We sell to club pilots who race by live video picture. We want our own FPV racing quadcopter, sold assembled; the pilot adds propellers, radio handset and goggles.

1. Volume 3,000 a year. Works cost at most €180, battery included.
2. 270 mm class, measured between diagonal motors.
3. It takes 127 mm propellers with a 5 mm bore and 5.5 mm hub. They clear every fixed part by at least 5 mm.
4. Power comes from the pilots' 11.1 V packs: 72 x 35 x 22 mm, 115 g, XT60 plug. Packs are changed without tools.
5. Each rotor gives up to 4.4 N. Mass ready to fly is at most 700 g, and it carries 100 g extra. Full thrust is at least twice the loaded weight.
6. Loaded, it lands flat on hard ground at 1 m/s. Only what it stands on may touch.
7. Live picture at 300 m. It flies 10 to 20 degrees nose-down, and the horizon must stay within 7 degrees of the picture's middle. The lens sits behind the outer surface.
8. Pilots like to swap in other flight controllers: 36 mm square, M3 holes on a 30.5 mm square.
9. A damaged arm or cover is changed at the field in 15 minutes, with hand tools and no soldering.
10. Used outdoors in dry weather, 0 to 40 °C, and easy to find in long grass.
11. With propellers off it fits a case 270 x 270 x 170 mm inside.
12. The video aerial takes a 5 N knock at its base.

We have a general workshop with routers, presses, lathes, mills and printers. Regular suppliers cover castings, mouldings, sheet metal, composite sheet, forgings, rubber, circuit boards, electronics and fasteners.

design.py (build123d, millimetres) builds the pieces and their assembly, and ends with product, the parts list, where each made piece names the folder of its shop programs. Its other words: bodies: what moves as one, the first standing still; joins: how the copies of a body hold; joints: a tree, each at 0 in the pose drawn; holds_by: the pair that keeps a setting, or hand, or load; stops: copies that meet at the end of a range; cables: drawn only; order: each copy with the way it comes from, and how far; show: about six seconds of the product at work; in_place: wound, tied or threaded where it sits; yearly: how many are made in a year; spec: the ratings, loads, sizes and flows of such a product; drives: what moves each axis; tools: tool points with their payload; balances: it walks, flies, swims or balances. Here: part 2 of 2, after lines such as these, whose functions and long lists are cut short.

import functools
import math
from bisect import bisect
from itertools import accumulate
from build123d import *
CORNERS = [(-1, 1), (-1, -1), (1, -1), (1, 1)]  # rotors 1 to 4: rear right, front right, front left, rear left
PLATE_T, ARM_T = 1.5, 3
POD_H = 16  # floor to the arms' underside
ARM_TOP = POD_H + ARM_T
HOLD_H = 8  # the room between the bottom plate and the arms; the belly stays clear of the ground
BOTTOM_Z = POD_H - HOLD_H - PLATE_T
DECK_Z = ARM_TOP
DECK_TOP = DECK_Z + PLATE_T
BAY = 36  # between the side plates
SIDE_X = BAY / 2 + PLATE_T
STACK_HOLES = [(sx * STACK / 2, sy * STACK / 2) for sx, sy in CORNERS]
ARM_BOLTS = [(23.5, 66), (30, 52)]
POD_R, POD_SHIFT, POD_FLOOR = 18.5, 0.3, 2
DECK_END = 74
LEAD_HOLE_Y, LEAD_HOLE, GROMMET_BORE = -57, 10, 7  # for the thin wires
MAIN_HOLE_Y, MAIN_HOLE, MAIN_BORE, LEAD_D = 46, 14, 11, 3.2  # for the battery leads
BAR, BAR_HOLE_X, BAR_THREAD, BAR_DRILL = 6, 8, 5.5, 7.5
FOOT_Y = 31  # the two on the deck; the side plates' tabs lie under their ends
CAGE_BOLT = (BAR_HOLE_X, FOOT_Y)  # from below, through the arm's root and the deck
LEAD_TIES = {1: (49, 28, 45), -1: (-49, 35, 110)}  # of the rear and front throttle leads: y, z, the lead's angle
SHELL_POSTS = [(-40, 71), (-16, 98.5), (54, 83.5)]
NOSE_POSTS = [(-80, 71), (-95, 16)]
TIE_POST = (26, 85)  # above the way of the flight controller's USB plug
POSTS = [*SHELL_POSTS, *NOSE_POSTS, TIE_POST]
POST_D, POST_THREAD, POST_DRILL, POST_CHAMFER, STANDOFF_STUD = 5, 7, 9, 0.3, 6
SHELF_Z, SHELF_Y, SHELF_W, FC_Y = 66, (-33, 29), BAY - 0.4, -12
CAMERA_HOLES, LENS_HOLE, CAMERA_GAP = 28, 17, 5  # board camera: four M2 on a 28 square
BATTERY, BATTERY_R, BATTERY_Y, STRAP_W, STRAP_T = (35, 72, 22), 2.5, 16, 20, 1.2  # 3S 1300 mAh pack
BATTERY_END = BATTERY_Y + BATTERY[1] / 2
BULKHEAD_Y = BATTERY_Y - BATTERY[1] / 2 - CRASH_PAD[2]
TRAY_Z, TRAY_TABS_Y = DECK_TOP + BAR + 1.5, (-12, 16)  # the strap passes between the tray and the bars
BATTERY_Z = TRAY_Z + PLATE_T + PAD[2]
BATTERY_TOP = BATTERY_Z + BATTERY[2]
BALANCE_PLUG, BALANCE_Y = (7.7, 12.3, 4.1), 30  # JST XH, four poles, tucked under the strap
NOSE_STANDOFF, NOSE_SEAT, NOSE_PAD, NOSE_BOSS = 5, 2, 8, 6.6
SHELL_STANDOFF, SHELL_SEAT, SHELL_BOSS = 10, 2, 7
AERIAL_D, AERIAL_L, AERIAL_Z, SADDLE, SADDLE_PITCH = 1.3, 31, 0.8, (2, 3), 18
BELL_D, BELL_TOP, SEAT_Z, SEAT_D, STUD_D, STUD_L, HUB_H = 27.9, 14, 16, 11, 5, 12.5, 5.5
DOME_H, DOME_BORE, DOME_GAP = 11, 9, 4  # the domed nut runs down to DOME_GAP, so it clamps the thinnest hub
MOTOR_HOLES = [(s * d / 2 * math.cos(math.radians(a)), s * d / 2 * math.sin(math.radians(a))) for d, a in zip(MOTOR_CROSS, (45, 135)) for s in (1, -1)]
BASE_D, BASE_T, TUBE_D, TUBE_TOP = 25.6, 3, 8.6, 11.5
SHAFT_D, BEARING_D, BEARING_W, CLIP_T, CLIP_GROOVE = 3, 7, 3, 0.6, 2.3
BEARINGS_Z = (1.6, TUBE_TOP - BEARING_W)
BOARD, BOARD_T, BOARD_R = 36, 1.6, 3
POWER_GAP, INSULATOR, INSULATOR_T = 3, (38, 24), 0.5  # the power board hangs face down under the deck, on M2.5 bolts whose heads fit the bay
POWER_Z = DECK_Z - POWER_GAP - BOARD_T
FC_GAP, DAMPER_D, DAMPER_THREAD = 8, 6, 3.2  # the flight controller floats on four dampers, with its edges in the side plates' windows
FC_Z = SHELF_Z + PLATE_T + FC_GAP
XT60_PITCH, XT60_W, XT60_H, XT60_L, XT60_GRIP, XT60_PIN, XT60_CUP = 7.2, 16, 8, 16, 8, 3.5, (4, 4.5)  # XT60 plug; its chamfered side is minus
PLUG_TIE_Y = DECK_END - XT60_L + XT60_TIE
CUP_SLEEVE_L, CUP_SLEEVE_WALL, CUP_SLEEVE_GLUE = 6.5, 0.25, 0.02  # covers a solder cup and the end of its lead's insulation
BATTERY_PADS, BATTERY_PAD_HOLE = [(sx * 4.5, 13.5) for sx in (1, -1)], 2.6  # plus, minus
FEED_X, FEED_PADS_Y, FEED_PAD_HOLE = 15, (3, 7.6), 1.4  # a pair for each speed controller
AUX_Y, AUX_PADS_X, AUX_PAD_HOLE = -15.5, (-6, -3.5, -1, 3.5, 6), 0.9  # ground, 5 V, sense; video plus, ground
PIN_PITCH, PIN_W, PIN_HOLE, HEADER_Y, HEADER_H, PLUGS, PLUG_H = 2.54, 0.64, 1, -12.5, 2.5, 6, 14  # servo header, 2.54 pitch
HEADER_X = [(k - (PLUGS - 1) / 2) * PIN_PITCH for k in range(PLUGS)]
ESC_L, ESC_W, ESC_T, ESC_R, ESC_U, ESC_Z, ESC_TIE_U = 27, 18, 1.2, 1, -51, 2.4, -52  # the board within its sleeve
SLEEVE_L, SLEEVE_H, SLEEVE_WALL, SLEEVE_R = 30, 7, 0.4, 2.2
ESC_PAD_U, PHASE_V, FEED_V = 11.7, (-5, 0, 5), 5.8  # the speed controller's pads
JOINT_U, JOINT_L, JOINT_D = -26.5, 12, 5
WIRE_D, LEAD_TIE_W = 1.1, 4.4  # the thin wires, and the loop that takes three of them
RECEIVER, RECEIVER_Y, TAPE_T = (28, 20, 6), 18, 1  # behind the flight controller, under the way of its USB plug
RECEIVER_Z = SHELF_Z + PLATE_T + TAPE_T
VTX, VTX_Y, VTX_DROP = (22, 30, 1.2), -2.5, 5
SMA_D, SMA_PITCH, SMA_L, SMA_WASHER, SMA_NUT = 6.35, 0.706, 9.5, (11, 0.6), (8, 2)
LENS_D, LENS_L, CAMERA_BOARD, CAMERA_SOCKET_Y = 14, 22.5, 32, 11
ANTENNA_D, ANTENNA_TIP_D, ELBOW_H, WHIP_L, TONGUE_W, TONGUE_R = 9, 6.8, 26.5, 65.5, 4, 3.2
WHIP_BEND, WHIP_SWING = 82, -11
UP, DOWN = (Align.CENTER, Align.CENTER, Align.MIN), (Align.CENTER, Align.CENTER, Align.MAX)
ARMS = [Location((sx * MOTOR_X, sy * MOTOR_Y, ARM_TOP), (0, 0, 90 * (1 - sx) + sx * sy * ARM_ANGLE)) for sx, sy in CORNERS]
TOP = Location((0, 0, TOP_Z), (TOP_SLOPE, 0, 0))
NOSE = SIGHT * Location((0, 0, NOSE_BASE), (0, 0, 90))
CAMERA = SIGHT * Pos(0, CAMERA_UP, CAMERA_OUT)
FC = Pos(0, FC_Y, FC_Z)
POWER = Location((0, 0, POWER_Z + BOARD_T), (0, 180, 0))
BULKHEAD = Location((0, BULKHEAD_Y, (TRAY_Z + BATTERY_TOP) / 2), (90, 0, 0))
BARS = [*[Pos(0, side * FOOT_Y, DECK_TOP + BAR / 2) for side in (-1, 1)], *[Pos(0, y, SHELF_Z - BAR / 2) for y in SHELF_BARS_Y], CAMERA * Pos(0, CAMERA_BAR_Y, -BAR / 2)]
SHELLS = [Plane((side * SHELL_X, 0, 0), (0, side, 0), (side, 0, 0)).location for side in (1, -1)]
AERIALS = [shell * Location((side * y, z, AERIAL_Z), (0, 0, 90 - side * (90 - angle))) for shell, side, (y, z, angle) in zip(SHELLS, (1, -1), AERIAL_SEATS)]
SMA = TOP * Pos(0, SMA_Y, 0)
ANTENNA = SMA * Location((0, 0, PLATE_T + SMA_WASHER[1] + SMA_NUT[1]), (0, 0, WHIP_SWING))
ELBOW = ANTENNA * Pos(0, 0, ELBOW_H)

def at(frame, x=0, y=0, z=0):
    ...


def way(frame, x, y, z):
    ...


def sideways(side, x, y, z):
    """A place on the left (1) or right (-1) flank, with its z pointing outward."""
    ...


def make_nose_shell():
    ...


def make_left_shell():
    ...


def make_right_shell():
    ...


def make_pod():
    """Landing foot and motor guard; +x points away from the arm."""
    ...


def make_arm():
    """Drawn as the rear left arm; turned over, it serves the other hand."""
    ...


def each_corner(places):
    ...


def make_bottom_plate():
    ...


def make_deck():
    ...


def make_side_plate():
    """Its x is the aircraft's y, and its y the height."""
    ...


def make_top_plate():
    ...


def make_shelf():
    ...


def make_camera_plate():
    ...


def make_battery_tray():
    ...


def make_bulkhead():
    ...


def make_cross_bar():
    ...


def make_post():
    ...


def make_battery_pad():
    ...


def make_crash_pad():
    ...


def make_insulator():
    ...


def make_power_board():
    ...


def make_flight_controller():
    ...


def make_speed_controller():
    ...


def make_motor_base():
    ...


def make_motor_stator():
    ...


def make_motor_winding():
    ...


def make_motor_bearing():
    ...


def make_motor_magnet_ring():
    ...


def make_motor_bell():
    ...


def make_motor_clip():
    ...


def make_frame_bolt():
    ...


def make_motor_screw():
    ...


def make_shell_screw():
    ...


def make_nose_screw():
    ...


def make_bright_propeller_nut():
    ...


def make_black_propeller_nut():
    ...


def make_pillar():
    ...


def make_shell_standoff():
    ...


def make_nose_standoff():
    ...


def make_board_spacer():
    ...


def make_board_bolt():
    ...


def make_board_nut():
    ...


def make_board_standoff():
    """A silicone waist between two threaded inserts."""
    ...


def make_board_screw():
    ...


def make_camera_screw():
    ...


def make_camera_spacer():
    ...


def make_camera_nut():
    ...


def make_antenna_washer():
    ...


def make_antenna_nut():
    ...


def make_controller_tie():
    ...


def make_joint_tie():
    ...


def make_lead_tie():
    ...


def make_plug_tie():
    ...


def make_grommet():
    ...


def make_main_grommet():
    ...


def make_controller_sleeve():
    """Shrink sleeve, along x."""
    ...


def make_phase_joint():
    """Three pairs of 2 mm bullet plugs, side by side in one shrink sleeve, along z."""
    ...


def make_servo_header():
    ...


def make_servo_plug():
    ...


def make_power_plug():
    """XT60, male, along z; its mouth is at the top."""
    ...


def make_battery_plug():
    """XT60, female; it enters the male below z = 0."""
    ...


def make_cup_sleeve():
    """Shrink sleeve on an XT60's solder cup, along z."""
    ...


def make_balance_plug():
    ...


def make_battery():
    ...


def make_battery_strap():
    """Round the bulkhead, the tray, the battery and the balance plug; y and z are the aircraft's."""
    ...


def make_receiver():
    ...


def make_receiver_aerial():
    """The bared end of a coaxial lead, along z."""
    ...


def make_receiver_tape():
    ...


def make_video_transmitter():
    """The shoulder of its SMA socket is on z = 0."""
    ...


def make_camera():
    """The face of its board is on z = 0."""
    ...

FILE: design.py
def make_antenna_foot():
    shoulder = ELBOW_H - ANTENNA_D / 2
    with BuildPart() as foot:
        Cylinder(ANTENNA_D / 2, shoulder, align=UP)
        chamfer(foot.edges().filter_by(GeomType.CIRCLE), 0.4)
        with Locations((0, 0, 0.6)):  # the coupling's grip
            Cylinder(ANTENNA_D / 2 + 0.4, 9, align=UP)
            with PolarLocations(ANTENNA_D / 2 + 0.6, 16):
                Cylinder(0.5, 9, align=UP, mode=Mode.SUBTRACT)
        Cylinder(SMA_D / 2, SMA_L - PLATE_T - SMA_WASHER[1] - SMA_NUT[1] + 0.6, align=UP, mode=Mode.SUBTRACT)
        with BuildSketch(Plane.YZ) as tongue:  # its square corner stops the whip when straight
            with Locations((0, ELBOW_H + TONGUE_R)):
                Rectangle(2 * TONGUE_R, TONGUE_R + ANTENNA_D / 2, align=(Align.CENTER, Align.MAX))
            fillet(tongue.vertices().group_by(Axis.Y)[-1].sort_by(Axis.X)[-1], TONGUE_R)
        extrude(amount=TONGUE_W / 2, both=True)
        with Locations((0, 0, ELBOW_H)):
            Cylinder(1, ANTENNA_D - 0.4, rotation=(0, 90, 0))
    return foot.part


def make_antenna_whip():
    r, tip = ANTENNA_D / 2, ANTENNA_TIP_D / 2
    with BuildPart() as whip:
        with BuildSketch(Plane.XZ) as profile:
            Polygon((0, -r + 0.3), (r, -r + 0.3), (r, 12), (tip, WHIP_L), (0, WHIP_L), align=None)
            fillet(profile.vertices().sort_by_distance((r, -r, 0))[0], r - 0.4)
            fillet(profile.vertices().sort_by_distance((tip, WHIP_L, 0))[0], 2)
        revolve(axis=Axis.Z)
        with Locations((0, 0, TONGUE_R + 0.02)):
            Box(TONGUE_W, 2 * ANTENNA_D, 2 * ANTENNA_D, align=DOWN, mode=Mode.SUBTRACT)
        Cylinder(1.02, 2 * ANTENNA_D, rotation=(0, 90, 0), mode=Mode.SUBTRACT)
    return whip.part


if __name__ == "__main__":
    arm, pod, side_plate, post = make_arm(), make_pod(), make_side_plate(), make_post()
    base, stator, winding, bearing = make_motor_base(), make_motor_stator(), make_motor_winding(), make_motor_bearing()
    ring, bell, clip = make_motor_magnet_ring(), make_motor_bell(), make_motor_clip()
    bright_nut, black_nut = make_bright_propeller_nut(), make_black_propeller_nut()
    controller, controller_sleeve, controller_tie = make_speed_controller(), make_controller_sleeve(), make_controller_tie()
    phase_joint, joint_tie, servo_plug = make_phase_joint(), make_joint_tie(), make_servo_plug()
    frame_bolt, motor_screw, shell_screw, nose_screw = make_frame_bolt(), make_motor_screw(), make_shell_screw(), make_nose_screw()
    pillar, cross_bar, lead_tie, aerial, cup_sleeve = make_pillar(), make_cross_bar(), make_lead_tie(), make_receiver_aerial(), make_cup_sleeve()
    shell_standoff, nose_standoff = make_shell_standoff(), make_nose_standoff()
    board_spacer, board_bolt, board_nut = make_board_spacer(), make_board_bolt(), make_board_nut()
    board_standoff, board_screw = make_board_standoff(), make_board_screw()
    camera_screw, camera_spacer, camera_nut = make_camera_screw(), make_camera_spacer(), make_camera_nut()
    flip = Rot(180, 0, 0)
    arm_places = [Location((0, 0, POD_H if sx == sy else ARM_TOP), (90 - 90 * sy, 90 - 90 * sx, 0)) for sx, sy in CORNERS]
    tie_turns = [Rot(0, 0, 90 - 90 * sx) for sx, sy in CORNERS]
    camera_holes = [CAMERA * Pos(sx * CAMERA_HOLES / 2, sy * CAMERA_HOLES / 2) for sx, sy in CORNERS]
    plug_place = Location((0, DECK_END - XT60_L, DECK_TOP + XT60_H / 2), (-90, 0, 0))
    lead_ties = [sideways(sx, SIDE_X, *LEAD_TIES[sy][:2]) * Rot(0, 0, sx * LEAD_TIES[sy][2]) for sx, sy in CORNERS]
    clockwise, anticlockwise = ARMS[0::2], ARMS[1::2]
    assembly = Compound(children=[
        Pos(0, 0, BOTTOM_Z) * make_bottom_plate(),  # Bottom plate-1
        *[place * arm for place in arm_places],  # Arm
        *[place * Pos(0, 0, -ARM_TOP) * pod for place in ARMS],  # Pod
        Pos(0, 0, DECK_Z) * make_deck(),  # Deck-1
        *[Pos(x, y, POD_H - HOLD_H) * pillar for x, y in each_corner(ARM_BOLTS)],  # Pillar
        *[Pos(x, y, DECK_TOP) * motor_screw for x, y in each_corner(ARM_BOLTS)],  # Arm bolt
        *[Pos(x, y, BOTTOM_Z) * flip * nose_screw for x, y in each_corner(ARM_BOLTS)],  # Bottom screw
        *[Pos(x, y, POD_H) * flip * frame_bolt for x, y in each_corner([CAGE_BOLT])],  # Cage bolt
        *[Plane.YZ.offset(x).location * side_plate for x in (-SIDE_X, BAY / 2)],  # Side plate
        *[sideways(1, -BAY / 2, y, z) * post for y, z in POSTS],  # Post
        *[sideways(side, SIDE_X, *TIE_POST) * shell_screw for side in (-1, 1)],  # Post screw
        *[place * cross_bar for place in BARS],  # Cross bar
        *[place * sideways(side, SIDE_X, 0, 0) * shell_screw for side in (-1, 1) for place in BARS],  # Bar screw
        *[place * Pos(side * BAR_HOLE_X, 0, BAR / 2 + PLATE_T) * shell_screw for place in BARS[2:] for side in (-1, 1)],  # Plate screw
        TOP * make_top_plate(),  # Top plate-1
        Pos(0, 0, SHELF_Z) * make_shelf(),  # Shelf-1
        CAMERA * make_camera_plate(),  # Camera plate-1
        NOSE * make_nose_shell(),  # Nose shell-1
        *[sideways(side, SIDE_X, y, z) * nose_standoff for side in (-1, 1) for y, z in NOSE_POSTS],  # Nose standoff
        *[sideways(side, SIDE_X + NOSE_STANDOFF + NOSE_SEAT, y, z) * nose_screw for side in (-1, 1) for y, z in NOSE_POSTS],  # Nose screw
        SHELLS[0] * make_left_shell(),  # Left shell-1
        SHELLS[1] * make_right_shell(),  # Right shell-1
        *[sideways(side, SIDE_X, y, z) * shell_standoff for side in (-1, 1) for y, z in SHELL_POSTS],  # Shell standoff
        *[sideways(side, SIDE_X + SHELL_STANDOFF + SHELL_SEAT, y, z) * shell_screw for side in (-1, 1) for y, z in SHELL_POSTS],  # Shell screw
        *[place * base for place in anticlockwise],  # Motor base
        *[place * stator for place in anticlockwise],  # Motor stator
        *[place * winding for place in anticlockwise],  # Motor winding
        *[place * Pos(0, 0, z) * bearing for place in anticlockwise for z in BEARINGS_Z],  # Motor bearing
        *[place * ring for place in anticlockwise],  # Motor magnet ring
        *[place * bell for place in anticlockwise],  # Motor bell
        *[place * Pos(0, 0, BEARINGS_Z[0] - CLIP_T - 0.05) * clip for place in anticlockwise],  # Motor clip
        *[place * base for place in clockwise],  # Clockwise motor base
        *[place * stator for place in clockwise],  # Clockwise motor stator
        *[place * winding for place in clockwise],  # Clockwise motor winding
        *[place * Pos(0, 0, z) * bearing for place in clockwise for z in BEARINGS_Z],  # Clockwise motor bearing
        *[place * ring for place in clockwise],  # Clockwise motor magnet ring
        *[place * bell for place in clockwise],  # Clockwise motor bell
        *[place * Pos(0, 0, BEARINGS_Z[0] - CLIP_T - 0.05) * clip for place in clockwise],  # Clockwise motor clip
        *[place * Pos(u, v, -ARM_T - POD_FLOOR) * flip * motor_screw for place in ARMS for u, v in MOTOR_HOLES],  # Motor screw
        *[place * Pos(0, 0, SEAT_Z + DOME_GAP) * black_nut for place in clockwise],  # Black propeller nut
        *[place * Pos(0, 0, SEAT_Z + HUB_H) * bright_nut for place in anticlockwise],  # Bright propeller nut
        *[place * Pos(ESC_U, 0, ESC_Z) * controller for place in ARMS],  # Speed controller
        *[place * Pos(ESC_U, 0, 0) * controller_sleeve for place in ARMS],  # Controller sleeve
        *[place * Pos(ESC_TIE_U, 0, 0) * turn * controller_tie for place, turn in zip(ARMS, tie_turns)],  # Controller tie
        *[place * Location((JOINT_U, 0, JOINT_D / 2), (0, 90, 0)) * phase_joint for place in ARMS],  # Phase joint
        *[place * Pos(JOINT_U, 0, 0) * turn * joint_tie for place, turn in zip(ARMS, tie_turns)],  # Joint tie
        Pos(0, 0, DECK_Z - INSULATOR_T) * make_insulator(),  # Insulator-1
        POWER * make_power_board(),  # Power board-1
        *[Pos(x, y, DECK_Z - POWER_GAP) * board_spacer for x, y in STACK_HOLES],  # Board spacer
        *[Pos(x, y, DECK_TOP) * board_bolt for x, y in STACK_HOLES],  # Board bolt
        *[Pos(x, y, POWER_Z) * flip * board_nut for x, y in STACK_HOLES],  # Board nut
        plug_place * make_power_plug(),  # Power plug-1
        plug_place * Pos(0, 0, XT60_L) * make_battery_plug(),  # Battery plug-1
        *[plug_place * Pos(side * XT60_PITCH / 2, 0, z) * cup_sleeve for z in (-CUP_SLEEVE_L, XT60_L + XT60_GRIP) for side in (-1, 1)],  # Cup sleeve
        Pos(0, PLUG_TIE_Y, DECK_TOP) * make_plug_tie(),  # Plug tie-1
        Pos(0, 0, TRAY_Z) * make_battery_tray(),  # Battery tray-1
        BULKHEAD * make_bulkhead(),  # Bulkhead-1
        Location((0, BULKHEAD_Y, BATTERY_Z + BATTERY[2] / 2), (-90, 0, 0)) * make_crash_pad(),  # Crash pad-1
        Pos(0, BATTERY_Y, TRAY_Z + PLATE_T) * make_battery_pad(),  # Battery pad-1
        Pos(0, BATTERY_Y, BATTERY_Z) * make_battery(),  # Battery-1
        Pos(0, BALANCE_Y, BATTERY_TOP) * make_balance_plug(),  # Balance plug-1
        Pos(0, 0, 0) * make_battery_strap(),  # Battery strap-1
        *[place * lead_tie for place in lead_ties],  # Lead tie
        Pos(0, LEAD_HOLE_Y, DECK_Z) * make_grommet(),  # Grommet-1
        Pos(0, MAIN_HOLE_Y, DECK_Z) * make_main_grommet(),  # Main grommet-1
        FC * make_flight_controller(),  # Flight controller-1
        *[FC * Pos(x, y, -FC_GAP) * board_standoff for x, y in STACK_HOLES],  # Board standoff
        *[FC * place * Pos(x, y) * board_screw for place in (Pos(0, 0, -FC_GAP - PLATE_T) * flip, Pos(0, 0, BOARD_T)) for x, y in STACK_HOLES],  # Board screw
        FC * Pos(0, HEADER_Y, BOARD_T) * make_servo_header(),  # Servo header-1
        *[FC * Pos(x, HEADER_Y, BOARD_T + HEADER_H) * servo_plug for x in HEADER_X],  # Servo plug
        Pos(0, RECEIVER_Y, SHELF_Z + PLATE_T) * make_receiver_tape(),  # Receiver tape-1
        Pos(0, RECEIVER_Y, RECEIVER_Z) * make_receiver(),  # Receiver-1
        *[place * Rot(0, 90, 0) * aerial for place in AERIALS],  # Receiver aerial
        CAMERA * Pos(0, 0, -CAMERA_GAP) * make_camera(),  # Camera-1
        *[place * Pos(0, 0, -CAMERA_GAP) * camera_spacer for place in camera_holes],  # Camera spacer
        *[place * Pos(0, 0, PLATE_T) * camera_screw for place in camera_holes],  # Camera screw
        *[place * Pos(0, 0, -CAMERA_GAP - BOARD_T) * flip * camera_nut for place in camera_holes],  # Camera nut
        SMA * make_video_transmitter(),  # Video transmitter-1
        SMA * Pos(0, 0, PLATE_T) * make_antenna_washer(),  # Antenna washer-1
        SMA * Pos(0, 0, PLATE_T + SMA_WASHER[1]) * make_antenna_nut(),  # Antenna nut-1
        ANTENNA * make_antenna_foot(),  # Antenna foot-1
        ELBOW * Rot(-WHIP_BEND, 0, 0) * make_antenna_whip(),  # Antenna whip-1
    ])


def copies(piece, count, first=1):
    return [f"{piece}-{k}" for k in range(first, first + count)]


def made(folder, material, finish, **more):
    return {"folder": folder, "material": material, "finish": finish, **more}


def bought(name, material, finish, grams, **more):
    return {"bought": name, "material": material, "finish": finish, "grams": grams, **more}


def thread(male, d, pitch, z0, z1, x=0, y=0, **hand):
    return {"male": male, "d": d, "pitch": pitch, "from": [x, y, z0], "to": [x, y, z1], **hand}


def motor_pieces(prefix, name, **hand):
    return {
        f"{prefix} base": bought(name, "aluminium 7075", "black anodised", 3.4, threads=[thread(False, 3, 0.5, 0, BASE_T, x, y) for x, y in MOTOR_HOLES]),
        f"{prefix} stator": bought(name, "silicon steel", "grey steel", 4.8),
        f"{prefix} winding": bought(name, "copper", "copper", 3.6),
        f"{prefix} bearing": bought(name, "bearing steel", "steel", 0.45),
        f"{prefix} magnet ring": bought(name, "steel with 14 neodymium magnets", "black anodised", 8.4),
        f"{prefix} bell": bought(name, "aluminium on a steel shaft", "black anodised", 3.8, threads=[thread(True, STUD_D, 0.8, SEAT_Z, SEAT_Z + STUD_L, **hand)]),
        f"{prefix} clip": bought(name, "spring steel", "blackened steel", 0.06),
    }


def loom(d, colours, points, start, end, across=(0, 0, 1), held=None, twists=None, pad_pitch=None):
    """Wires side by side through the points, leaving along start and arriving along end. held: {point's index: (heading, across)} where a tie or plug sets them.

    twists: {point's index: degrees} by which they turn about their way. pad_pitch: how far apart they start."""
    points, side, runs = [Vector(p) for p in points], Vector(across), [[] for _ in colours]
    legs = [(b - a).normalized() / (b - a).length for a, b in zip(points, points[1:])]
    for index, (point, heading) in enumerate(zip(points, [Vector(start), *(a + b for a, b in zip(legs, legs[1:])), Vector(end)])):
        heading, wanted = map(Vector, (held or {}).get(index, (heading, side)))
        heading, side = heading.normalized(), wanted * math.copysign(1, wanted.dot(side))
        side = (side - heading * side.dot(heading)).normalized().rotate(Axis((0, 0, 0), heading), (twists or {}).get(index, 0))
        pitch = pad_pitch if pad_pitch and index == 0 else d
        for k, run in enumerate(runs):
            run.append(["airframe", *([round(v, 2) for v in vector] for vector in (point + side * pitch * (k - (len(runs) - 1) / 2), heading))])
    return [{"d": d, "finish": f"{colour} rubber", "through": run} for colour, run in zip(colours, runs)]


def onto_plug(x, source, radius):
    """The points of a half circle that comes down on the servo plug at x."""
    return [Vector(x, PLUG_Y, PLUG_TOP + radius * math.sin(k * math.pi / 4)) + Vector(source) * radius * (1 + math.cos(k * math.pi / 4)) for k in range(5)]


def rotor_wiring(arm, sx, sy):
    """Phases, supply and signal of one speed controller."""
    out, pad_top, hand = way(arm, 1, 0, 0), ESC_Z + ESC_T, sx * sy
    here = lambda *points: [(sx * x, sy * y, z) for x, y, z in points]
    wires = []
    for v in PHASE_V:
        wires += loom(1.6, ["black"], [at(arm, -9.6, v / 3, 2.3), at(arm, JOINT_U + JOINT_L / 2, v, JOINT_D / 2)], -out, -out)
        wires += loom(1.6, ["black"], [at(arm, JOINT_U - JOINT_L / 2, v, JOINT_D / 2 + 0.6), at(arm, ESC_U + ESC_PAD_U, v, pad_top + 0.8)], -out, -out)
    ways = [here((42, 52.5, 23.2), (37, 45, 21.2), (33.5, 36, 17.2), (28, 26, 13.6), (23.5, 12, 13.2)),
            here((37.8, 63.2, 23.6), (34.7, 57, 23.3), (33.3, 46, 22.1), (30.3, 36, 18.6), (25.2, 26.5, 14), (21.2, 14.4, 13.1))]
    for side, between, y in zip((-1, 1), ways, FEED_PADS_Y):
        points = [at(arm, ESC_U - ESC_PAD_U, side * hand * FEED_V, pad_top + 1), *between, (sx * FEED_X, sy * y, POWER_Z - 1)]
        wires += loom(2, ["black"], points, -out, (-sx, -sy * 0.4, 0))  # plus is the one at +v; it is red, and sleeved in black between its ends
    tie_y, tie_z, angle = LEAD_TIES[sy]
    along, plug = Vector(0, 1, 0).rotate(Axis.X, angle), HEADER_X[-1 - (sy > 0)]
    tie = Vector(sx * (SIDE_X + WIRE_D / 2), tie_y, tie_z)
    if sy > 0:
        climb, radius = here((36, 54.5, 25.5), (30, 44.5, 24), (23, 43.3, 23.5)), 6.2
        onward = [(20.8, 54, 38), (22, 53, 52), (19.5, 47, 64.5), (14, 37, 74), (13, 22, 78.5), (13, -2, 82.5), (15.7, -19, 86.7)]
    else:
        climb, radius = here((35.5, 54.5, 26), (28, 47.5, 26), (22, 46.8, 28.5)), 4
        onward = [(20.8, -51, 44), (22.4, -47.5, 56), (21.5, -36, 63.5), (21.3, -24.5, 70), (21, -21.5, 78), (15.6, -24, 86.5)]
    points = [at(arm, ESC_U - ESC_PAD_U, 0, pad_top + 0.6), at(arm, ESC_U - SLEEVE_L / 2 - 0.5, 0, pad_top + 0.8), *climb, tie, *[(sx * x, y, z) for x, y, z in onward],
              *onto_plug(sx * plug, (sx, 0, 0), radius)]
    held = {2 + len(climb): (along, along.cross(Vector(LEFT))), len(points) - 5: (ABOVE, BEHIND)}
    half_turn = {len(climb) + k: 60 for k in (4, 5, 6)} if sx < 0 else None  # on the right, so that brown meets the header's ground row there too
    return wires + loom(WIRE_D, SERVO, points, -out, BELOW, way(arm, 0, 1, 0), held, half_turn)


def battery_wiring():
    """Plus, at -x, is on the plugs' flat side. The pack's own leads make a loop, slack enough to draw its plug"""
    plug_z, front, back, bend, wires = DECK_TOP + XT60_H / 2, DECK_END - XT60_L - XT60_CUP[1], DECK_END + XT60_GRIP + XT60_CUP[1], 3 * LEAD_D, []
    for (pad_x, pad_y), side, colour in zip(BATTERY_PADS, (-1, 1), ("red", "black")):
        x, z, corner = side * XT60_PITCH / 2, BATTERY_TOP - 8 - side * 1.7, STRAP_W / 2 + 2.5
        loop = [(x, back + bend * math.sin(k * math.pi / 4), plug_z + bend * (1 + math.cos(k * math.pi / 4))) for k in range(5)]
        wires += loom(LEAD_D, [colour], [(corner, BATTERY_END, z), (corner - 1.5, BATTERY_END + 10, z), (x + 2, back - 11, z - 1), *loop], BEHIND, FORWARD, held={3: (BEHIND, LEFT)})
        down = [(side * x, front - y, plug_z - z) for x, y, z in ((2.6, 5.8, 1.7), (2, 9.2, 6.5), (2, 12.6, 11.2), (2.4, 18.2, 13))]
        wires += loom(LEAD_D, [colour], [(x, front, plug_z), *down, at(POWER, pad_x, pad_y, BOARD_T + LEAD_D / 2)], FORWARD, FORWARD, held={2: ((0, -1, -3), LEFT), 4: (FORWARD, LEFT)})
    z = BATTERY_TOP + BALANCE_PLUG[2] / 2
    balance = [(-14, BATTERY_END, z - 8.5), (-14, BATTERY_END + 3, z - 7.3), (-14, BATTERY_END + 4.2, z - 4.2), (-14, BATTERY_END + 3, z - 1.2), (-14, BATTERY_END, z), (-14, BALANCE_Y + 10, z),
               (-11, BALANCE_Y + 3, z), (-BALANCE_PLUG[0] / 2, BALANCE_Y, z)]
    return wires + loom(WIRE_D, ["red", "black", "black", "black"], balance, BEHIND, LEFT, LEFT, {4: (FORWARD, LEFT)})


def body_wiring():
    pad = lambda x: at(POWER, x, AUX_Y, BOARD_T + WIRE_D / 2)
    rise = lambda x: [(x, -FOOT_Y, POWER_Z - 2.5), (x, LEAD_HOLE_Y + 8, POWER_Z - 3.5), (x, LEAD_HOLE_Y + 0.3, DECK_Z - 2), (x, LEAD_HOLE_Y, DECK_TOP + 3), (x, LEAD_HOLE_Y, 55)]
    supply = [pad(AUX_PADS_X[1]), *rise(1.2), (0.5, -50, 73), (-0.5, -37.5, 84), *onto_plug(HEADER_X[2], FORWARD, 4.6)]
    wires = loom(WIRE_D, ["black", "red", "orange"], supply, FORWARD, BELOW, RIGHT, {len(supply) - 5: (ABOVE, FORWARD)}, pad_pitch=AUX_PADS_X[1] - AUX_PADS_X[0])
    socket = (8.5, RECEIVER_Y + RECEIVER[1] / 2, RECEIVER_Z + RECEIVER[2] / 2)
    climb = [(socket[0], socket[1] + y, socket[2] + z) for y, z in ((0, 0), (3, 1.2), (4.2, 4.2), (3, 7.2), (-2, 9.3), (-18, 10.5))]
    radio = [*climb, (10, -12, 82.5), (10, -26, 82.5), (7, -32.5, 84), (2.6, -33.7, 87.8), *onto_plug(HEADER_X[3], FORWARD, 4.6)]
    wires += loom(WIRE_D, SERVO, radio, BEHIND, BELOW, LEFT, {len(radio) - 5: (ABOVE, FORWARD)})
    over = lambda x: [(x, -52, 85), (x, -36, 100), (x, -16, 102.7), at(SMA, x, VTX_Y - VTX[1] / 2, 1.7 - VTX_DROP)]
    wires += loom(WIRE_D, ["red", "black"], [pad(sum(AUX_PADS_X[3:]) / 2), *rise(-1.7), *over(-3)], FORWARD, way(SMA, 0, 1, 0), RIGHT)
    wires += loom(WIRE_D, ["yellow", "red", "black"], [at(CAMERA, 0, CAMERA_SOCKET_Y, -CAMERA_GAP - BOARD_T - 4.5), (1, -71, 51), (2, -62, 66), *over(2)], BACK, way(SMA, 0, 1, 0), LEFT)
    # Each aerial's lead makes a loop behind its shell, so that it is plugged in with the shell held aside
    loops = ([(21, 10.5, 72), (23.5, 0, 73), (24, -11.5, 82), (24.5, -3, 94), (26, 15, 97), (28, 32, 95.2)],
             [(-20.5, 15, 73), (-23, 23, 78), (-23.5, 28, 87), (-24, 15, 95), (-24.5, -1, 89), (-25, -8, 76), (-26.5, -4, 67.8), (-28.3, 2, 67.8)])
    for side, aerial, between in zip((1, -1), AERIALS, loops):
        points = [(side * RECEIVER[0] / 2, RECEIVER_Y - 5, socket[2]), *between, at(aerial, -AERIAL_L / 2)]
        wires += loom(WIRE_D, ["grey"], points, (side, 0, 0), way(aerial, 1, 0, 0), BEHIND)
    return wires


def put(names, source=(0, 0, 1), travel=40):
    return {"put": [names] if isinstance(names, str) else names, "from": [round(v, 4) for v in source], "travel": travel}


def group(name, steps, source=(0, 0, 1), travel=40):
    return [{"group": name, "steps": steps}, put("@" + name, source, travel)]


def each_side(piece, count, travel=20):
    return [put(copies(piece, count), RIGHT, travel), put(copies(piece, count, count + 1), LEFT, travel)]


def screwed(*pairs):
    """Each post, bar or group is screwed to the first side plate before the next comes."""
    return [step for piece, screws in pairs for step in (put(piece, LEFT, 50), put(screws, RIGHT, 20))]


def motor_part(part, k):
    return f"{'Clockwise motor' if k % 2 else 'Motor'} {part}-{(k + 1) // 2}"


def motor(k):
    bearings = copies("Clockwise motor bearing" if k % 2 else "Motor bearing", 2, k if k % 2 else k - 1)
    return [*(motor_part(part, k) for part in ("base", "stator", "winding", "magnet ring", "bell", "clip")), *bearings]


def propeller_nut(k):
    return f"{'Black' if k % 2 else 'Bright'} propeller nut-{(k + 1) // 2}"


def arm_steps(k):
    controller = [put(f"Speed controller-{k}"), {"put": [f"Controller sleeve-{k}"], "in_place": "threaded"}]
    return [put(f"Arm-{k}"), put(f"Pod-{k}", BELOW), put(motor(k)), put(copies("Motor screw", 4, 4 * k - 3), BELOW), put(propeller_nut(k)),
            *group(f"controller {k}", controller), put(f"Phase joint-{k}"),
            {"put": [f"Controller tie-{k}", f"Joint tie-{k}"], "in_place": "tied"}]


def bolt_arm(k):
    bolts = [step for n in (2 * k - 1, 2 * k) for step in (put(f"Arm bolt-{n}"), put(f"Pillar-{n}", BELOW))]
    return [*group(f"arm {k}", arm_steps(k), BELOW), *bolts]


ABOVE, BELOW, LEFT, RIGHT, BEHIND, FORWARD = (0, 0, 1), (0, 0, -1), (1, 0, 0), (-1, 0, 0), (0, 1, 0), (0, -1, 0)
AHEAD, BACK, OVER = way(CAMERA, 0, 0, 1), way(CAMERA, 0, 0, -1), way(TOP, 0, 0, 1)
PLUG_Y, PLUG_TOP = FC_Y + HEADER_Y, FC_Z + BOARD_T + HEADER_H + PLUG_H
SERVO = ["brown", "red", "orange"]
ROTORS = ["rotor 1", "rotor 2", "rotor 3", "rotor 4"]
SPIN = [-1, 1, -1, 1]  # clockwise and anticlockwise by turns
KV, VOLTS, AMPS, PEAK_AMPS, IDLE_AMPS = 2300, 11.1, 12, 14, 0.5  # the speed controllers hold each motor to the peak, for the plug's sake
TORQUE = 60 / (2 * math.pi * KV)  # N m an ampere
LAMINATE = ("phenolic laminate", "#1d1e21 plastic")
YELLOW = ("ABS", "#e6cb1c plastic")
MOTOR = "brushless outrunner motor 2204, 2300 KV, 16 A, shaft 5"
WHIP = "5.8 GHz whip antenna with friction elbow, SMA"

product = {
    "name": "FPV racing quadcopter, 270 mm",
    "yearly": 3000,
    "pieces": {
        "Bottom plate": made("bottom_plate", *LAMINATE),
        "Arm": made("arm", "aluminium 7075-T6", "black anodised"),
        "Deck": made("deck", *LAMINATE),
        "Side plate": made("side_plate", *LAMINATE),
        "Top plate": made("top_plate", *LAMINATE),
        "Shelf": made("shelf", *LAMINATE),
        "Camera plate": made("camera_plate", *LAMINATE),
        "Battery tray": made("battery_tray", *LAMINATE),
        "Bulkhead": made("bulkhead", *LAMINATE),
        "Pod": made("pod", "PA6-GF30", "#232326 plastic"),
        "Nose shell": made("nose_shell", *YELLOW),
        "Left shell": made("left_shell", *YELLOW),
        "Right shell": made("right_shell", *YELLOW),
        "Post": made("post", "aluminium 6061-T6", "red anodised", threads=[thread(False, 3, 0.5, 0, POST_THREAD), thread(False, 3, 0.5, BAY, BAY - POST_THREAD)]),
        "Cross bar": made("cross_bar", "aluminium 6061-T6", "plain aluminium", threads=[
            *[{"male": False, "d": 3, "pitch": 0.5, "from": [side * BAY / 2, 0, 0], "to": [side * (BAY / 2 - BAR_THREAD), 0, 0]} for side in (1, -1)],
            *[thread(False, 3, 0.5, BAR / 2, -BAR / 2, side * BAR_HOLE_X) for side in (1, -1)]]),
        "Battery pad": made("battery_pad", "foam", "black foam"),
        "Crash pad": made("crash_pad", "foam", "black foam"),
        "Insulator": made("insulator", "PET", "black plastic"),
        "Power board": made("power_board", "FR4", "black plastic"),
        "Flight controller": made("flight_controller", "FR4", "black plastic"),
        "Speed controller": made("speed_controller", "FR4", "green plastic"),
        # Running tightens every propeller nut: the anticlockwise rotors, 2 and 4, have right-hand threads, and the clockwise ones, 1 and 3, left-hand.
        **motor_pieces("Motor", MOTOR + ", anticlockwise, M5 right-hand thread"),
        **motor_pieces("Clockwise motor", MOTOR + ", clockwise, M5 left-hand thread", left=True),
        "Black propeller nut": bought("domed propeller nut M5 LH, left-hand thread 9 deep", "aluminium", "black anodised", 0.7, threads=[thread(False, STUD_D, 0.8, 0, DOME_BORE, left=True)]),
        "Bright propeller nut": {"bought": "ISO7040 M5", "finish": "zinc steel"},
        # M3 is tightened to 0.6 N m, and by hand in the dampers and shells.
        "Motor screw": {"bought": "ISO7380 M3x8", "finish": "blackened steel"},
        "Arm bolt": {"bought": "ISO7380 M3x8", "finish": "blackened steel"},
        "Cage bolt": {"bought": "ISO7380 M3x10", "finish": "blackened steel"},
        "Post screw": {"bought": "ISO7380 M3x6", "finish": "blackened steel"},
        "Shell screw": {"bought": "ISO7380 M3x6", "finish": "blackened steel"},
        "Nose screw": {"bought": "ISO7380 M3x5", "finish": "blackened steel"},
        "Bottom screw": {"bought": "ISO7380 M3x5", "finish": "blackened steel"},
        "Bar screw": {"bought": "ISO7380 M3x6", "finish": "blackened steel"},
        "Plate screw": {"bought": "ISO7380 M3x6", "finish": "blackened steel"},
        "Pillar": bought("hexagon standoff M3 x 8, female-female, 5.5 across flats, aluminium", "aluminium", "black anodised", 0.45, threads=[thread(False, 3, 0.5, 0, HOLD_H)]),
        "Shell standoff": bought("male-female hexagon standoff M3 x 10 + 6, 5.5 across flats, aluminium", "aluminium", "plain aluminium", 0.7,
                                 threads=[thread(True, 3, 0.5, 0, -STANDOFF_STUD), thread(False, 3, 0.5, SHELL_STANDOFF, SHELL_STANDOFF - 6)]),
        "Nose standoff": bought("male-female hexagon standoff M3 x 5 + 6, 5.5 across flats, aluminium", "aluminium", "plain aluminium", 0.4,
                                threads=[thread(True, 3, 0.5, 0, -STANDOFF_STUD), thread(False, 3, 0.5, NOSE_STANDOFF, NOSE_STANDOFF - 3.5)]),
        "Board spacer": bought("round spacer M2.5 x 3, bore 2.7, outside 5, nylon", "nylon", "black plastic", 0.05),

        "Board standoff": bought("anti-vibration standoff M3 x 8 for flight controllers, female-female, outside 6", "brass inserts in silicone", "black rubber", 0.5,
                                 threads=[thread(False, 3, 0.5, 0, DAMPER_THREAD), thread(False, 3, 0.5, FC_GAP, FC_GAP - DAMPER_THREAD)]),
        "Board bolt": {"bought": "ISO7380 M2.5x10", "finish": "blackened steel"},
        "Board screw": {"bought": "ISO7380 M3x4", "finish": "blackened steel"},
        "Board nut": {"bought": "ISO10511 M2.5", "finish": "zinc steel"},
        "Camera screw": {"bought": "ISO7045 M2x10"},
        "Camera nut": {"bought": "ISO4032 M2"},
        "Camera spacer": bought("round spacer M2 x 5, bore 2.2, outside 4, nylon", "nylon", "black plastic", 0.05),
        "Controller sleeve": bought("adhesive-lined heat-shrink sleeve 18 x 30", "polyolefin", "#2b2d31 plastic", 0.6, flexible=True),
        "Controller tie": bought("cable tie 2.5 x 100, nylon, 80 N", "pa66", "black plastic", 0.3, flexible=True),
        "Joint tie": bought("cable tie 2.5 x 100, nylon, 80 N", "pa66", "black plastic", 0.25, flexible=True),
        "Lead tie": bought("cable tie 2.5 x 100, nylon, 80 N", "pa66", "black plastic", 0.1, flexible=True),
        "Plug tie": bought("cable tie 2.5 x 100, nylon, 80 N", "pa66", "black plastic", 0.2, flexible=True),
        "Grommet": bought("rubber grommet for a 10 mm hole, 10 x 7, 1.5 mm panel", "rubber", "black rubber", 0.68, flexible=True),
        "Main grommet": bought("rubber grommet for a 14 mm hole, 14 x 11, 1.5 mm panel", "rubber", "black rubber", 1, flexible=True),
        "Phase joint": bought("three-pole 2 mm bullet connector in heat-shrink sleeve, 25 A", "brass", "#2b2d31 plastic", 1.5),
        "Servo header": bought("pin header 3x6, 2.54 mm pitch, straight", "brass and nylon", "black plastic", 1),
        "Servo plug": bought("servo plug, 3 poles, 2.54 mm pitch", "brass and nylon", "black plastic", 0.4),
        "Power plug": bought("XT60 plug, male, 60 A", "brass and nylon", "#f0b21e plastic", 3.4),
        "Battery plug": bought("XT60 socket, female, 60 A", "brass and nylon", "#f0b21e plastic", 3.3),
        "Cup sleeve": bought("adhesive-lined heat-shrink sleeve 4.8 x 6.5", "polyolefin", "#2b2d31 plastic", 0.03, flexible=True),
        "Battery": bought("lithium polymer battery pack 3S, 11.1 V, 1300 mAh, 65 C, 72 x 35 x 22, shrink-wrapped, with leads", "lithium polymer cells", "#30343c plastic", 115),
        "Balance plug": bought("JST XH housing, 4 poles, on the pack's balance lead", "nylon", "white plastic", 0.3),
        "Battery strap": bought("back-to-back hook-and-loop strap 20 x 250", "fabric", "black fabric", 3, flexible=True),
        "Receiver": bought("2.4 GHz diversity radio receiver, 8 channels, PPM, two U.FL aerial sockets, 5 V 0.2 W", "plastic case", "dark grey plastic", 5),
        "Receiver aerial": bought("2.4 GHz quarter-wave aerial, 31 mm, on a 100 mm coaxial lead with U.FL plug", "copper in PTFE", "light grey plastic", 0.3),
        "Receiver tape": bought("double-sided foam tape, 1 mm", "foam", "black foam", 0.1),
        "Camera": bought("FPV board camera 32 x 32, M12 lens, 5 V 0.5 W", "circuit board, glass", "black plastic", 12),
        "Video transmitter": bought("5.8 GHz video transmitter 200 mW, 7 to 24 V 2 W, SMA socket, 5 V output", "circuit board, brass", "#2b2d31 plastic", 8,
                                    threads=[thread(True, SMA_D, SMA_PITCH, 0, SMA_L)]),
        "Antenna washer": bought("lock washer 1/4 for SMA socket", "steel", "zinc steel", 0.3),
        "Antenna nut": bought("SMA panel nut 1/4-36", "brass", "nickel", 0.4, threads=[thread(False, SMA_D, SMA_PITCH, 0, SMA_NUT[1])]),
        "Antenna foot": bought(WHIP, "brass and TPE", "#202124 plastic", 5, threads=[thread(False, SMA_D, SMA_PITCH, 0, 6)]),
        "Antenna whip": bought(WHIP, "TPE over a coaxial element", "#202124 plastic", 4),
    },
    "bodies": {
        "airframe": ["Deck-1"],
        **{name: [*(motor_part(part, k) for part in ("bell", "magnet ring", "clip")), propeller_nut(k)] for k, name in enumerate(ROTORS, 1)},
        "whip": ["Antenna whip-1"],
    },
    "joins": [
        *[[f"Speed controller-{k}", f"Controller sleeve-{k}", "glue"] for k in range(1, 5)],
        *[[f"Controller tie-{k}", f"{other}-{k}", "tie"] for k in range(1, 5) for other in ("Arm", "Controller sleeve")],
        *[[f"Joint tie-{k}", f"{other}-{k}", "tie"] for k in range(1, 5) for other in ("Arm", "Phase joint")],
        ["Servo header-1", "Flight controller-1", "solder"],
        *[[plug, "Servo header-1", "press"] for plug in copies("Servo plug", PLUGS)],  # sprung contacts, which pull off by hand
        ["Receiver tape-1", "Shelf-1", "glue"],
        ["Receiver-1", "Receiver tape-1", "glue"],
        ["Receiver aerial-1", "Left shell-1", "glue"],
        ["Receiver aerial-2", "Right shell-1", "glue"],
        ["Battery pad-1", "Battery tray-1", "glue"],  # self-adhesive, like the next two
        ["Crash pad-1", "Bulkhead-1", "glue"],
        ["Insulator-1", "Deck-1", "glue"],
        *[[f"Lead tie-{k}", f"Side plate-{1 + (sx > 0)}", "tie"] for k, (sx, sy) in enumerate(CORNERS, 1)],
        *[["Battery strap-1", other, "tie"] for other in ("Battery tray-1", "Battery-1", "Balance plug-1")],  # it closes by hook and loop at the open rear
        *[["Plug tie-1", other, "tie"] for other in ("Deck-1", "Power plug-1")],
        *[[f"Cup sleeve-{k}", plug, "glue"] for k, plug in enumerate(2 * ["Power plug-1"] + 2 * ["Battery plug-1"], 1)],
        ["Battery plug-1", "Power plug-1", "press"],  # sprung contacts, which pull apart by hand
    ],
    "joints": [
        *[{"name": name, "type": "hinge", "on": "airframe", "moves": name, "at": list(arm.position), "axis": [0, 0, 1]} for name, arm in zip(ROTORS, ARMS)],
        {"name": "antenna elbow", "type": "hinge", "on": "airframe", "moves": "whip", "at": list(ELBOW.position), "axis": list(way(ELBOW, 1, 0, 0)),
         "range": [WHIP_BEND - 90, WHIP_BEND], "holds_by": ["Antenna whip-1", "Antenna foot-1"]},
    ],
    "stops": [{"joint": "antenna elbow", "at": angle, "between": ["Antenna whip-1", "Antenna foot-1"]} for angle in (WHIP_BEND - 90, WHIP_BEND)],
    "drives": [{"joint": name, "by": [motor_part("stator", k), motor_part("magnet ring", k)], "rated": round(TORQUE * (AMPS - IDLE_AMPS), 3), "peak": round(TORQUE * (PEAK_AMPS - IDLE_AMPS), 3),
                "speed": round(KV * VOLTS * 6), "brake": False} for k, name in enumerate(ROTORS, 1)],  # the speed is that without a propeller
    "tools": [{"on": "Battery tray-1", "at": [0, BATTERY_Y, TRAY_Z + PLATE_T], "payload_kg": 0.1}],  # a heavier battery, or other load in the bay
    "balances": True,
    # Battery rail, 11.1 V, 48 A (56 A for seconds): pack, XT60 plug, 14 AWG pair, power board. The plug is the isolator; there is no other switch.
    #   The pack is a bare racing pack. Each circuit that leaves the power board has a fuse; the battery lead itself has none.
    #   Motors 1 to 4, 12 A each, fused 25 A: an 18 AWG pair to the speed controller on the arm, three 20 AWG phases through bullet joints to the motor.
    #   The speed controller reads the rotor's position from the idle phase; there is no brake or encoder.
    #   It holds its motor to 14 A, and cuts it off when the propeller jams.
    #   To change an arm, the bullet joints part and the controller stays on its leads.
    # Logic rail, 5 V, 0.3 A: the power board's converter to the flight controller (with a wire that senses the battery), and from there to the receiver.
    #   Two coaxial leads go from the receiver to its aerials.
    #   Video and logic share a 1.1 A fuse. The gyro and accelerometer are on the flight controller, at 3.3 V.
    #   On every servo plug ground (brown or black) is the front pole, and the signal (orange) the rear one.
    #   A servo lead takes each throttle signal to its speed controller; its red wire is unused, and a tie keeps it from the propeller.
    # Start: the motors stay off until the pilot arms them from the handset.
    # Stop: the radio's arming switch, or loss of its signal, ends the throttle signals, and a low battery forces a landing. The firmware for this is left out
    "cables": [*(wire for arm, corner in zip(ARMS, CORNERS) for wire in rotor_wiring(arm, *corner)), *battery_wiring(), *body_wiring()],
    "order": [
        put("Deck-1"), put("Grommet-1"), put("Main grommet-1"), put("Insulator-1", BELOW),
        put(copies("Board bolt", 4)), put(copies("Board spacer", 4), BELOW), put("Power board-1", BELOW), put(copies("Board nut", 4), BELOW),
        *[step for k in range(1, 5) for step in bolt_arm(k)],
        # The power board's pads now lie open from below, and all its leads are soldered.
        *group("power plug", [put("Power plug-1"), put(copies("Cup sleeve", 2), FORWARD, 10)]), {"put": ["Plug tie-1"], "in_place": "tied"},
        *group("cage", [
            put("Side plate-1"),
            *screwed(*zip(copies("Post", 6), [*copies("Shell standoff", 3), *copies("Nose standoff", 2), "Post screw-1"]), *zip(copies("Cross bar", 2), copies("Bar screw", 2))),
            {"group": "controls", "steps": [
                put("Shelf-1"), *[step for k in (0, 1) for step in (put(f"Cross bar-{3 + k}", BELOW), put(copies("Plate screw", 2, 1 + 2 * k)))],
                *[step for k in range(1, 5) for step in (put(f"Board standoff-{k}"), put(f"Board screw-{k}", BELOW))], put("Receiver tape-1"), put("Receiver-1"),
                *group("flight controller", [put("Flight controller-1"), put("Servo header-1")]), put(copies("Board screw", 4, 5))]},
            *screwed(("@controls", copies("Bar screw", 2, 3))),
            {"group": "camera", "steps": [
                put("Camera plate-1"), put("Cross bar-5", BACK), put(copies("Plate screw", 2, 5), AHEAD),
                put(copies("Camera screw", 4), AHEAD), put(copies("Camera spacer", 4), BACK), put("Camera-1", BACK), put(copies("Camera nut", 4), BACK)]},
            *screwed(("@camera", "Bar screw-5")),
            # The next three stand in their tight slots.
            *group("transmitter", [put("Top plate-1"), put("Video transmitter-1", -OVER), put("Antenna washer-1", OVER), put("Antenna nut-1", OVER)], LEFT, 50),
            *group("tray", [put("Battery tray-1"), put("Battery pad-1")], LEFT, 50),
            *group("bulkhead", [put("Bulkhead-1"), put("Crash pad-1", BEHIND)], LEFT, 50),
            {"put": ["Battery strap-1"], "in_place": "threaded"},
            put("Side plate-2", LEFT),
            *[put(copies(piece, count, count + 1), LEFT, 20) for piece, count in (("Shell standoff", 3), ("Nose standoff", 2), ("Post screw", 1), ("Bar screw", 5))],
        ], travel=60),
        put(copies("Cage bolt", 4), BELOW),
        *[{"put": [plug], "path": [[0, 0, 8], [0, -12, 0], [0, 0, 40]]} for plug in copies("Servo plug", PLUGS)], {"put": copies("Lead tie", 4), "in_place": "tied"},
        put("Bottom plate-1", BELOW), put(copies("Bottom screw", 8), BELOW),
        put(["Antenna foot-1", "Antenna whip-1"], OVER),
        *group("right shell", [put("Right shell-1"), put("Receiver aerial-2", LEFT)], RIGHT), put(copies("Shell screw", 3), RIGHT, 20),
        *group("left shell", [put("Left shell-1"), put("Receiver aerial-1", RIGHT)], LEFT), put(copies("Shell screw", 3, 4), LEFT, 20),
        put("Nose shell-1", AHEAD, 90), *each_side("Nose screw", 2),
        put("Battery-1", BEHIND, 130), put("Balance plug-1", BEHIND, 60),
        *group("battery plug", [put("Battery plug-1"), put(copies("Cup sleeve", 2, 3), BEHIND, 10)], BEHIND),
    ],
    "show": [
        {"move": {"antenna elbow": 50}, "seconds": 1},
        {"move": {name: 360 * spin for name, spin in zip(ROTORS, SPIN)}, "seconds": 1.5},
        {"move": {name: 2160 * spin for name, spin in zip(ROTORS, SPIN)}, "seconds": 3, "steady": True},
        {"move": {"antenna elbow": 0}, "seconds": 1},
    ],
    # The mass is an estimate, ready to fly; the loads are each motor's greatest thrust.
    "spec": {"grams": 560, "size": [240, None, None], "volts": VOLTS, "loads": [{"on": motor_part("base", k), "newtons": 4.4, "way": [0, 0, 1]} for k in range(1, 5)]},
}
